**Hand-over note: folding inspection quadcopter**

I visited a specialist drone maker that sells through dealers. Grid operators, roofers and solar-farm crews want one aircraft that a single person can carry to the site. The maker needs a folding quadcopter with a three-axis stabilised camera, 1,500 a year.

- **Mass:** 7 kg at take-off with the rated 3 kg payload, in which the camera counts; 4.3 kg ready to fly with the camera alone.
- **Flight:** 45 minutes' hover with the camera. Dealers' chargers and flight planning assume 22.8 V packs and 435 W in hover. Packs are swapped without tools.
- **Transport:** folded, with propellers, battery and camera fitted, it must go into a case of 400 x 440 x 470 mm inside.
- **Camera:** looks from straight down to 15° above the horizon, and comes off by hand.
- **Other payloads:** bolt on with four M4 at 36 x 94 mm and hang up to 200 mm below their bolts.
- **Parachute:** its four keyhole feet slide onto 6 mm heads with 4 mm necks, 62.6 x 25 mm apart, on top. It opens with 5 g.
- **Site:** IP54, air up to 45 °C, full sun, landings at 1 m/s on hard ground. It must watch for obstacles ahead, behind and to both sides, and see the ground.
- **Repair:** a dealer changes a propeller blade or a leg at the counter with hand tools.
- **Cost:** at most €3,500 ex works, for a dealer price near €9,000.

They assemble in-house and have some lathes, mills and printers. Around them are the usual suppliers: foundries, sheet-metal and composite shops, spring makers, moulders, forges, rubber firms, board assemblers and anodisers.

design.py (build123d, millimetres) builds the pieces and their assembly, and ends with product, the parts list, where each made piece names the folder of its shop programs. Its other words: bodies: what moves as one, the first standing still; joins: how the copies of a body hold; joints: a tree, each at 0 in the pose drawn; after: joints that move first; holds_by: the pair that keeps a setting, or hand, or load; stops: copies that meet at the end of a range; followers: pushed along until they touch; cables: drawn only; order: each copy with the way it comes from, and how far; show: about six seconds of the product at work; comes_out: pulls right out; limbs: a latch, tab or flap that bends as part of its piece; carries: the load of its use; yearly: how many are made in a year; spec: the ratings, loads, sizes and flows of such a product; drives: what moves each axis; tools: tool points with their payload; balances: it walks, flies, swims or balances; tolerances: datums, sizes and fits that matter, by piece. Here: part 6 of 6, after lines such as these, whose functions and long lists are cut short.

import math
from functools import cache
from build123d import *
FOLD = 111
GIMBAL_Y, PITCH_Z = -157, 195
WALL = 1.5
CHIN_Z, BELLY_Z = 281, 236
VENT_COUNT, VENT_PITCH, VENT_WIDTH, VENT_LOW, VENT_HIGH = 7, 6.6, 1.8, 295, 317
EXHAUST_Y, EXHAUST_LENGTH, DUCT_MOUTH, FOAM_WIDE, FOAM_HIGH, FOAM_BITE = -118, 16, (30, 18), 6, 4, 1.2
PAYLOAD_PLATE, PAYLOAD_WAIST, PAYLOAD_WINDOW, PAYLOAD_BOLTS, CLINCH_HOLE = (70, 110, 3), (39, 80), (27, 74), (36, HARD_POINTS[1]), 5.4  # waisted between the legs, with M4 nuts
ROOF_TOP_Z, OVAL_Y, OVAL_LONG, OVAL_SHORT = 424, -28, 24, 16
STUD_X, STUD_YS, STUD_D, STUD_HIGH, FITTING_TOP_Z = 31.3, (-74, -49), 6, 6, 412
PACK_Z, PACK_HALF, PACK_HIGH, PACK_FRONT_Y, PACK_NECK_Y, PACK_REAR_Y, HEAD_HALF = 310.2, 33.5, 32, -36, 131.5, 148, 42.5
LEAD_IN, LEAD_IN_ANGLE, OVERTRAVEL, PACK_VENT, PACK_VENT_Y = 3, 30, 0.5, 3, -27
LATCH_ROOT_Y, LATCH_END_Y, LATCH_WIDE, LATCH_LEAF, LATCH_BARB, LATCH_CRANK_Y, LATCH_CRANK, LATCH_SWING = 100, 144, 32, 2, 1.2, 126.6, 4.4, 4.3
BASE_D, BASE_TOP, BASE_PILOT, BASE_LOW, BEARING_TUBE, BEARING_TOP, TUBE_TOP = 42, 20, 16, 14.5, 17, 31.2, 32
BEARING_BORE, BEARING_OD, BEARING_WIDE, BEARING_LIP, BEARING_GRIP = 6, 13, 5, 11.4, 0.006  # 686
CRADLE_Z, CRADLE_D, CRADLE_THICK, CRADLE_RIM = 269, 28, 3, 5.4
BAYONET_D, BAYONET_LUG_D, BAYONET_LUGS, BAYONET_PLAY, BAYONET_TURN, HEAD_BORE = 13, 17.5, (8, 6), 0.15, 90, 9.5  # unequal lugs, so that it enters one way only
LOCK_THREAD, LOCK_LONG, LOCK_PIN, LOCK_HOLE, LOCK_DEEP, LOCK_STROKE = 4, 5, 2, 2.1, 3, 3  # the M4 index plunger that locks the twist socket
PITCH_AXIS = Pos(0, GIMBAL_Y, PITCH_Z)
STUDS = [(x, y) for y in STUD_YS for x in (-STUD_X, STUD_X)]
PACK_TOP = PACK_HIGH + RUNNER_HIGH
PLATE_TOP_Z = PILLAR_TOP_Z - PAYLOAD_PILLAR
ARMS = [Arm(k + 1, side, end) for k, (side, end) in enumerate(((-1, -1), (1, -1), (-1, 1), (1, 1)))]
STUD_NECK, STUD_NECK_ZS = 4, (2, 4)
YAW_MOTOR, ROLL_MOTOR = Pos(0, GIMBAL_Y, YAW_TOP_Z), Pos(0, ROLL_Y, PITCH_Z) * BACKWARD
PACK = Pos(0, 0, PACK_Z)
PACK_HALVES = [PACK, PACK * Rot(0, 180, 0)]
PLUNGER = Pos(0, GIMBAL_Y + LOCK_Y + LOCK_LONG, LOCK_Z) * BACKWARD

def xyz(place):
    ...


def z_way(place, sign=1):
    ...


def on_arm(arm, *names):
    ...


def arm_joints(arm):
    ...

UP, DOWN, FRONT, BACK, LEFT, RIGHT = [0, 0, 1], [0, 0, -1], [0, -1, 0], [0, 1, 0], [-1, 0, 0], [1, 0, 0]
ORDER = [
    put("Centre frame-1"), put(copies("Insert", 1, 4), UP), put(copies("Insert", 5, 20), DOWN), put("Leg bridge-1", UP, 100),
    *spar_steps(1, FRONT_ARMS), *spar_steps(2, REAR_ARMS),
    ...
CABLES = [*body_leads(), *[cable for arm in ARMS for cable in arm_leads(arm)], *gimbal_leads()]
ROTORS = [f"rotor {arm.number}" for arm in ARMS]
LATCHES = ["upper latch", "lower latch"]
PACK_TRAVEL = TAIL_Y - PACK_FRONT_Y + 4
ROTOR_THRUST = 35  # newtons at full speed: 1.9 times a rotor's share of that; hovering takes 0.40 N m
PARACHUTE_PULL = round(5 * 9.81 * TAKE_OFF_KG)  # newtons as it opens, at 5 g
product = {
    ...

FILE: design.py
    "joints": [*[joint for arm in ARMS for joint in arm_joints(arm)],
               {"name": "payload lock", "type": "slide", "on": "frame", "moves": "lock pin", "at": xyz(PLUNGER), "axis": BACK, "range": [0, LOCK_STROKE], "holds_by": ["Lock plunger sleeve-1", "Lock plunger pin-1"]},
               {"name": "bayonet", "type": "hinge", "on": "frame", "moves": "gimbal head", "at": [0, GIMBAL_Y, CRADLE_Z], "axis": UP, "range": [0, BAYONET_TURN],
                "after": {"payload lock": LOCK_STROKE}, "holds_by": ["Lock plunger pin-1", "Gimbal head-1"]},
               {"name": "gimbal yaw", "type": "hinge", "on": "gimbal head", "moves": "yaw arm", "at": xyz(YAW_MOTOR), "axis": UP, "range": [-160, 160]},
               {"name": "gimbal roll", "type": "hinge", "on": "yaw arm", "moves": "yoke", "at": xyz(ROLL_MOTOR), "axis": BACK, "range": [-45, 45]},
               {"name": "gimbal pitch", "type": "hinge", "on": "yoke", "moves": "camera", "at": xyz(PITCH_AXIS), "axis": [-1, 0, 0], "range": [-90, 20]},
               {"name": "battery", "type": "slide", "on": "frame", "moves": "battery", "at": xyz(PACK), "axis": BACK, "range": [-OVERTRAVEL, PACK_TRAVEL], "comes_out": True,
                "after": dict.fromkeys(LATCHES, LATCH_SWING), "holds_by": ["Battery latch-1", "Upper shell-1"]}],
    "followers": [{"joint": f"detent {arm.number}", "between": on_arm(arm, "Detent ball", "Lock sleeve"), "toward": -1} for arm in ARMS],
    "limbs": [{"name": name, "of": f"Battery latch-{k}", "box": [[-LATCH_WIDE, LATCH_ROOT_Y + 1, PACK_HIGH], [LATCH_WIDE, PACK_REAR_Y, PACK_TOP + 6]],
               "at": xyz(half * Pos(0, LATCH_ROOT_Y + 1, PACK_TOP - 0.2 - LATCH_LEAF / 2)), "axis": axis, "range": [0, LATCH_SWING]}
              for k, name, half, axis in zip((1, 2), LATCHES, PACK_HALVES, (LEFT, RIGHT))],
    "stops": [*[{"joint": f"fold {arm.number}", "at": angle, "between": on_arm(arm, "Arm plug", "Arm root")} for arm in ARMS for angle in (0, FOLD)],
              {"joint": "battery", "at": -OVERTRAVEL, "between": ["Battery half-2", "Centre frame-1"]}, {"joint": "bayonet", "at": 0, "between": ["Gimbal head-1", "Gimbal cradle-1"]}],
    "drives": [*[{"joint": f"rotor {arm.number}", "by": on_arm(arm, "Motor stator", "Motor magnet ring"), "rated": 0.45, "peak": 0.9, "speed": 5400 * 6} for arm in ARMS],
               *[{"joint": joint, "by": [f"Gimbal motor stator-{k}", f"Gimbal motor rotor-{k}"], "rated": 0.025, "peak": 0.045, "speed": 100} for k, joint in ((1, "gimbal yaw"), (2, "gimbal roll"))],
               {"joint": "gimbal pitch", "by": ["Pitch motor stator-1", "Pitch motor rotor-1"], "rated": 0.005, "peak": 0.01, "speed": 100}],
    "tools": [{"on": "Payload plate-1", "at": [0, 0, PLATE_TOP_Z - PAYLOAD_PLATE[2]], "payload_kg": 3}],
    "carries": [{"on": ["Payload plate-1"], "newtons": 30}],
    "balances": True,
    "cables": CABLES,
    "order": ORDER,
    "show": [{"move": {**dict.fromkeys(ROTORS, 720), "gimbal pitch": -30}, "seconds": 1.5},
             {"move": {**dict.fromkeys(ROTORS, 2160), "gimbal yaw": 90, "gimbal roll": 20, "gimbal pitch": -90}, "seconds": 2, "steady": True},
             {"move": {**dict.fromkeys(ROTORS, 3600), "gimbal yaw": -90, "gimbal roll": -20, "gimbal pitch": 15}, "seconds": 2, "steady": True},
             {"move": {**dict.fromkeys(ROTORS, 4320), "gimbal yaw": 0, "gimbal roll": 0, "gimbal pitch": 0}, "seconds": 1.5}],
    "tolerances": {"Motor base": {"features": [{"at": [0, 0, BASE_LOW + BEARING_WIDE / 2], "d": BEARING_OD - BEARING_GRIP, "size": "JS6"}]}},
    "spec": {"grams": 4300, "size": [None, None, ROOF_TOP_Z], "volts": 22.8, "watts": 435, "ip": 54, "run_hours": 0.75,
             "loads": [{"on": "Motor base-1", "newtons": ROTOR_THRUST, "way": z_way(ARMS[0].pod), "at": xyz(ARMS[0].pod * Pos(0, 0, BASE_TOP))},
                       {"on": "Mount stud-1", "newtons": PARACHUTE_PULL / len(STUDS), "way": UP, "at": [*STUDS[0], FITTING_TOP_Z + STUD_NECK_ZS[1]]}],
             "flows": [{"of": "air", "in": [0, -187, (VENT_LOW + VENT_HIGH) / 2], "out": [0, EXHAUST_Y, CHIN_Z + WALL / 2], "bore": 1.5}]},
}
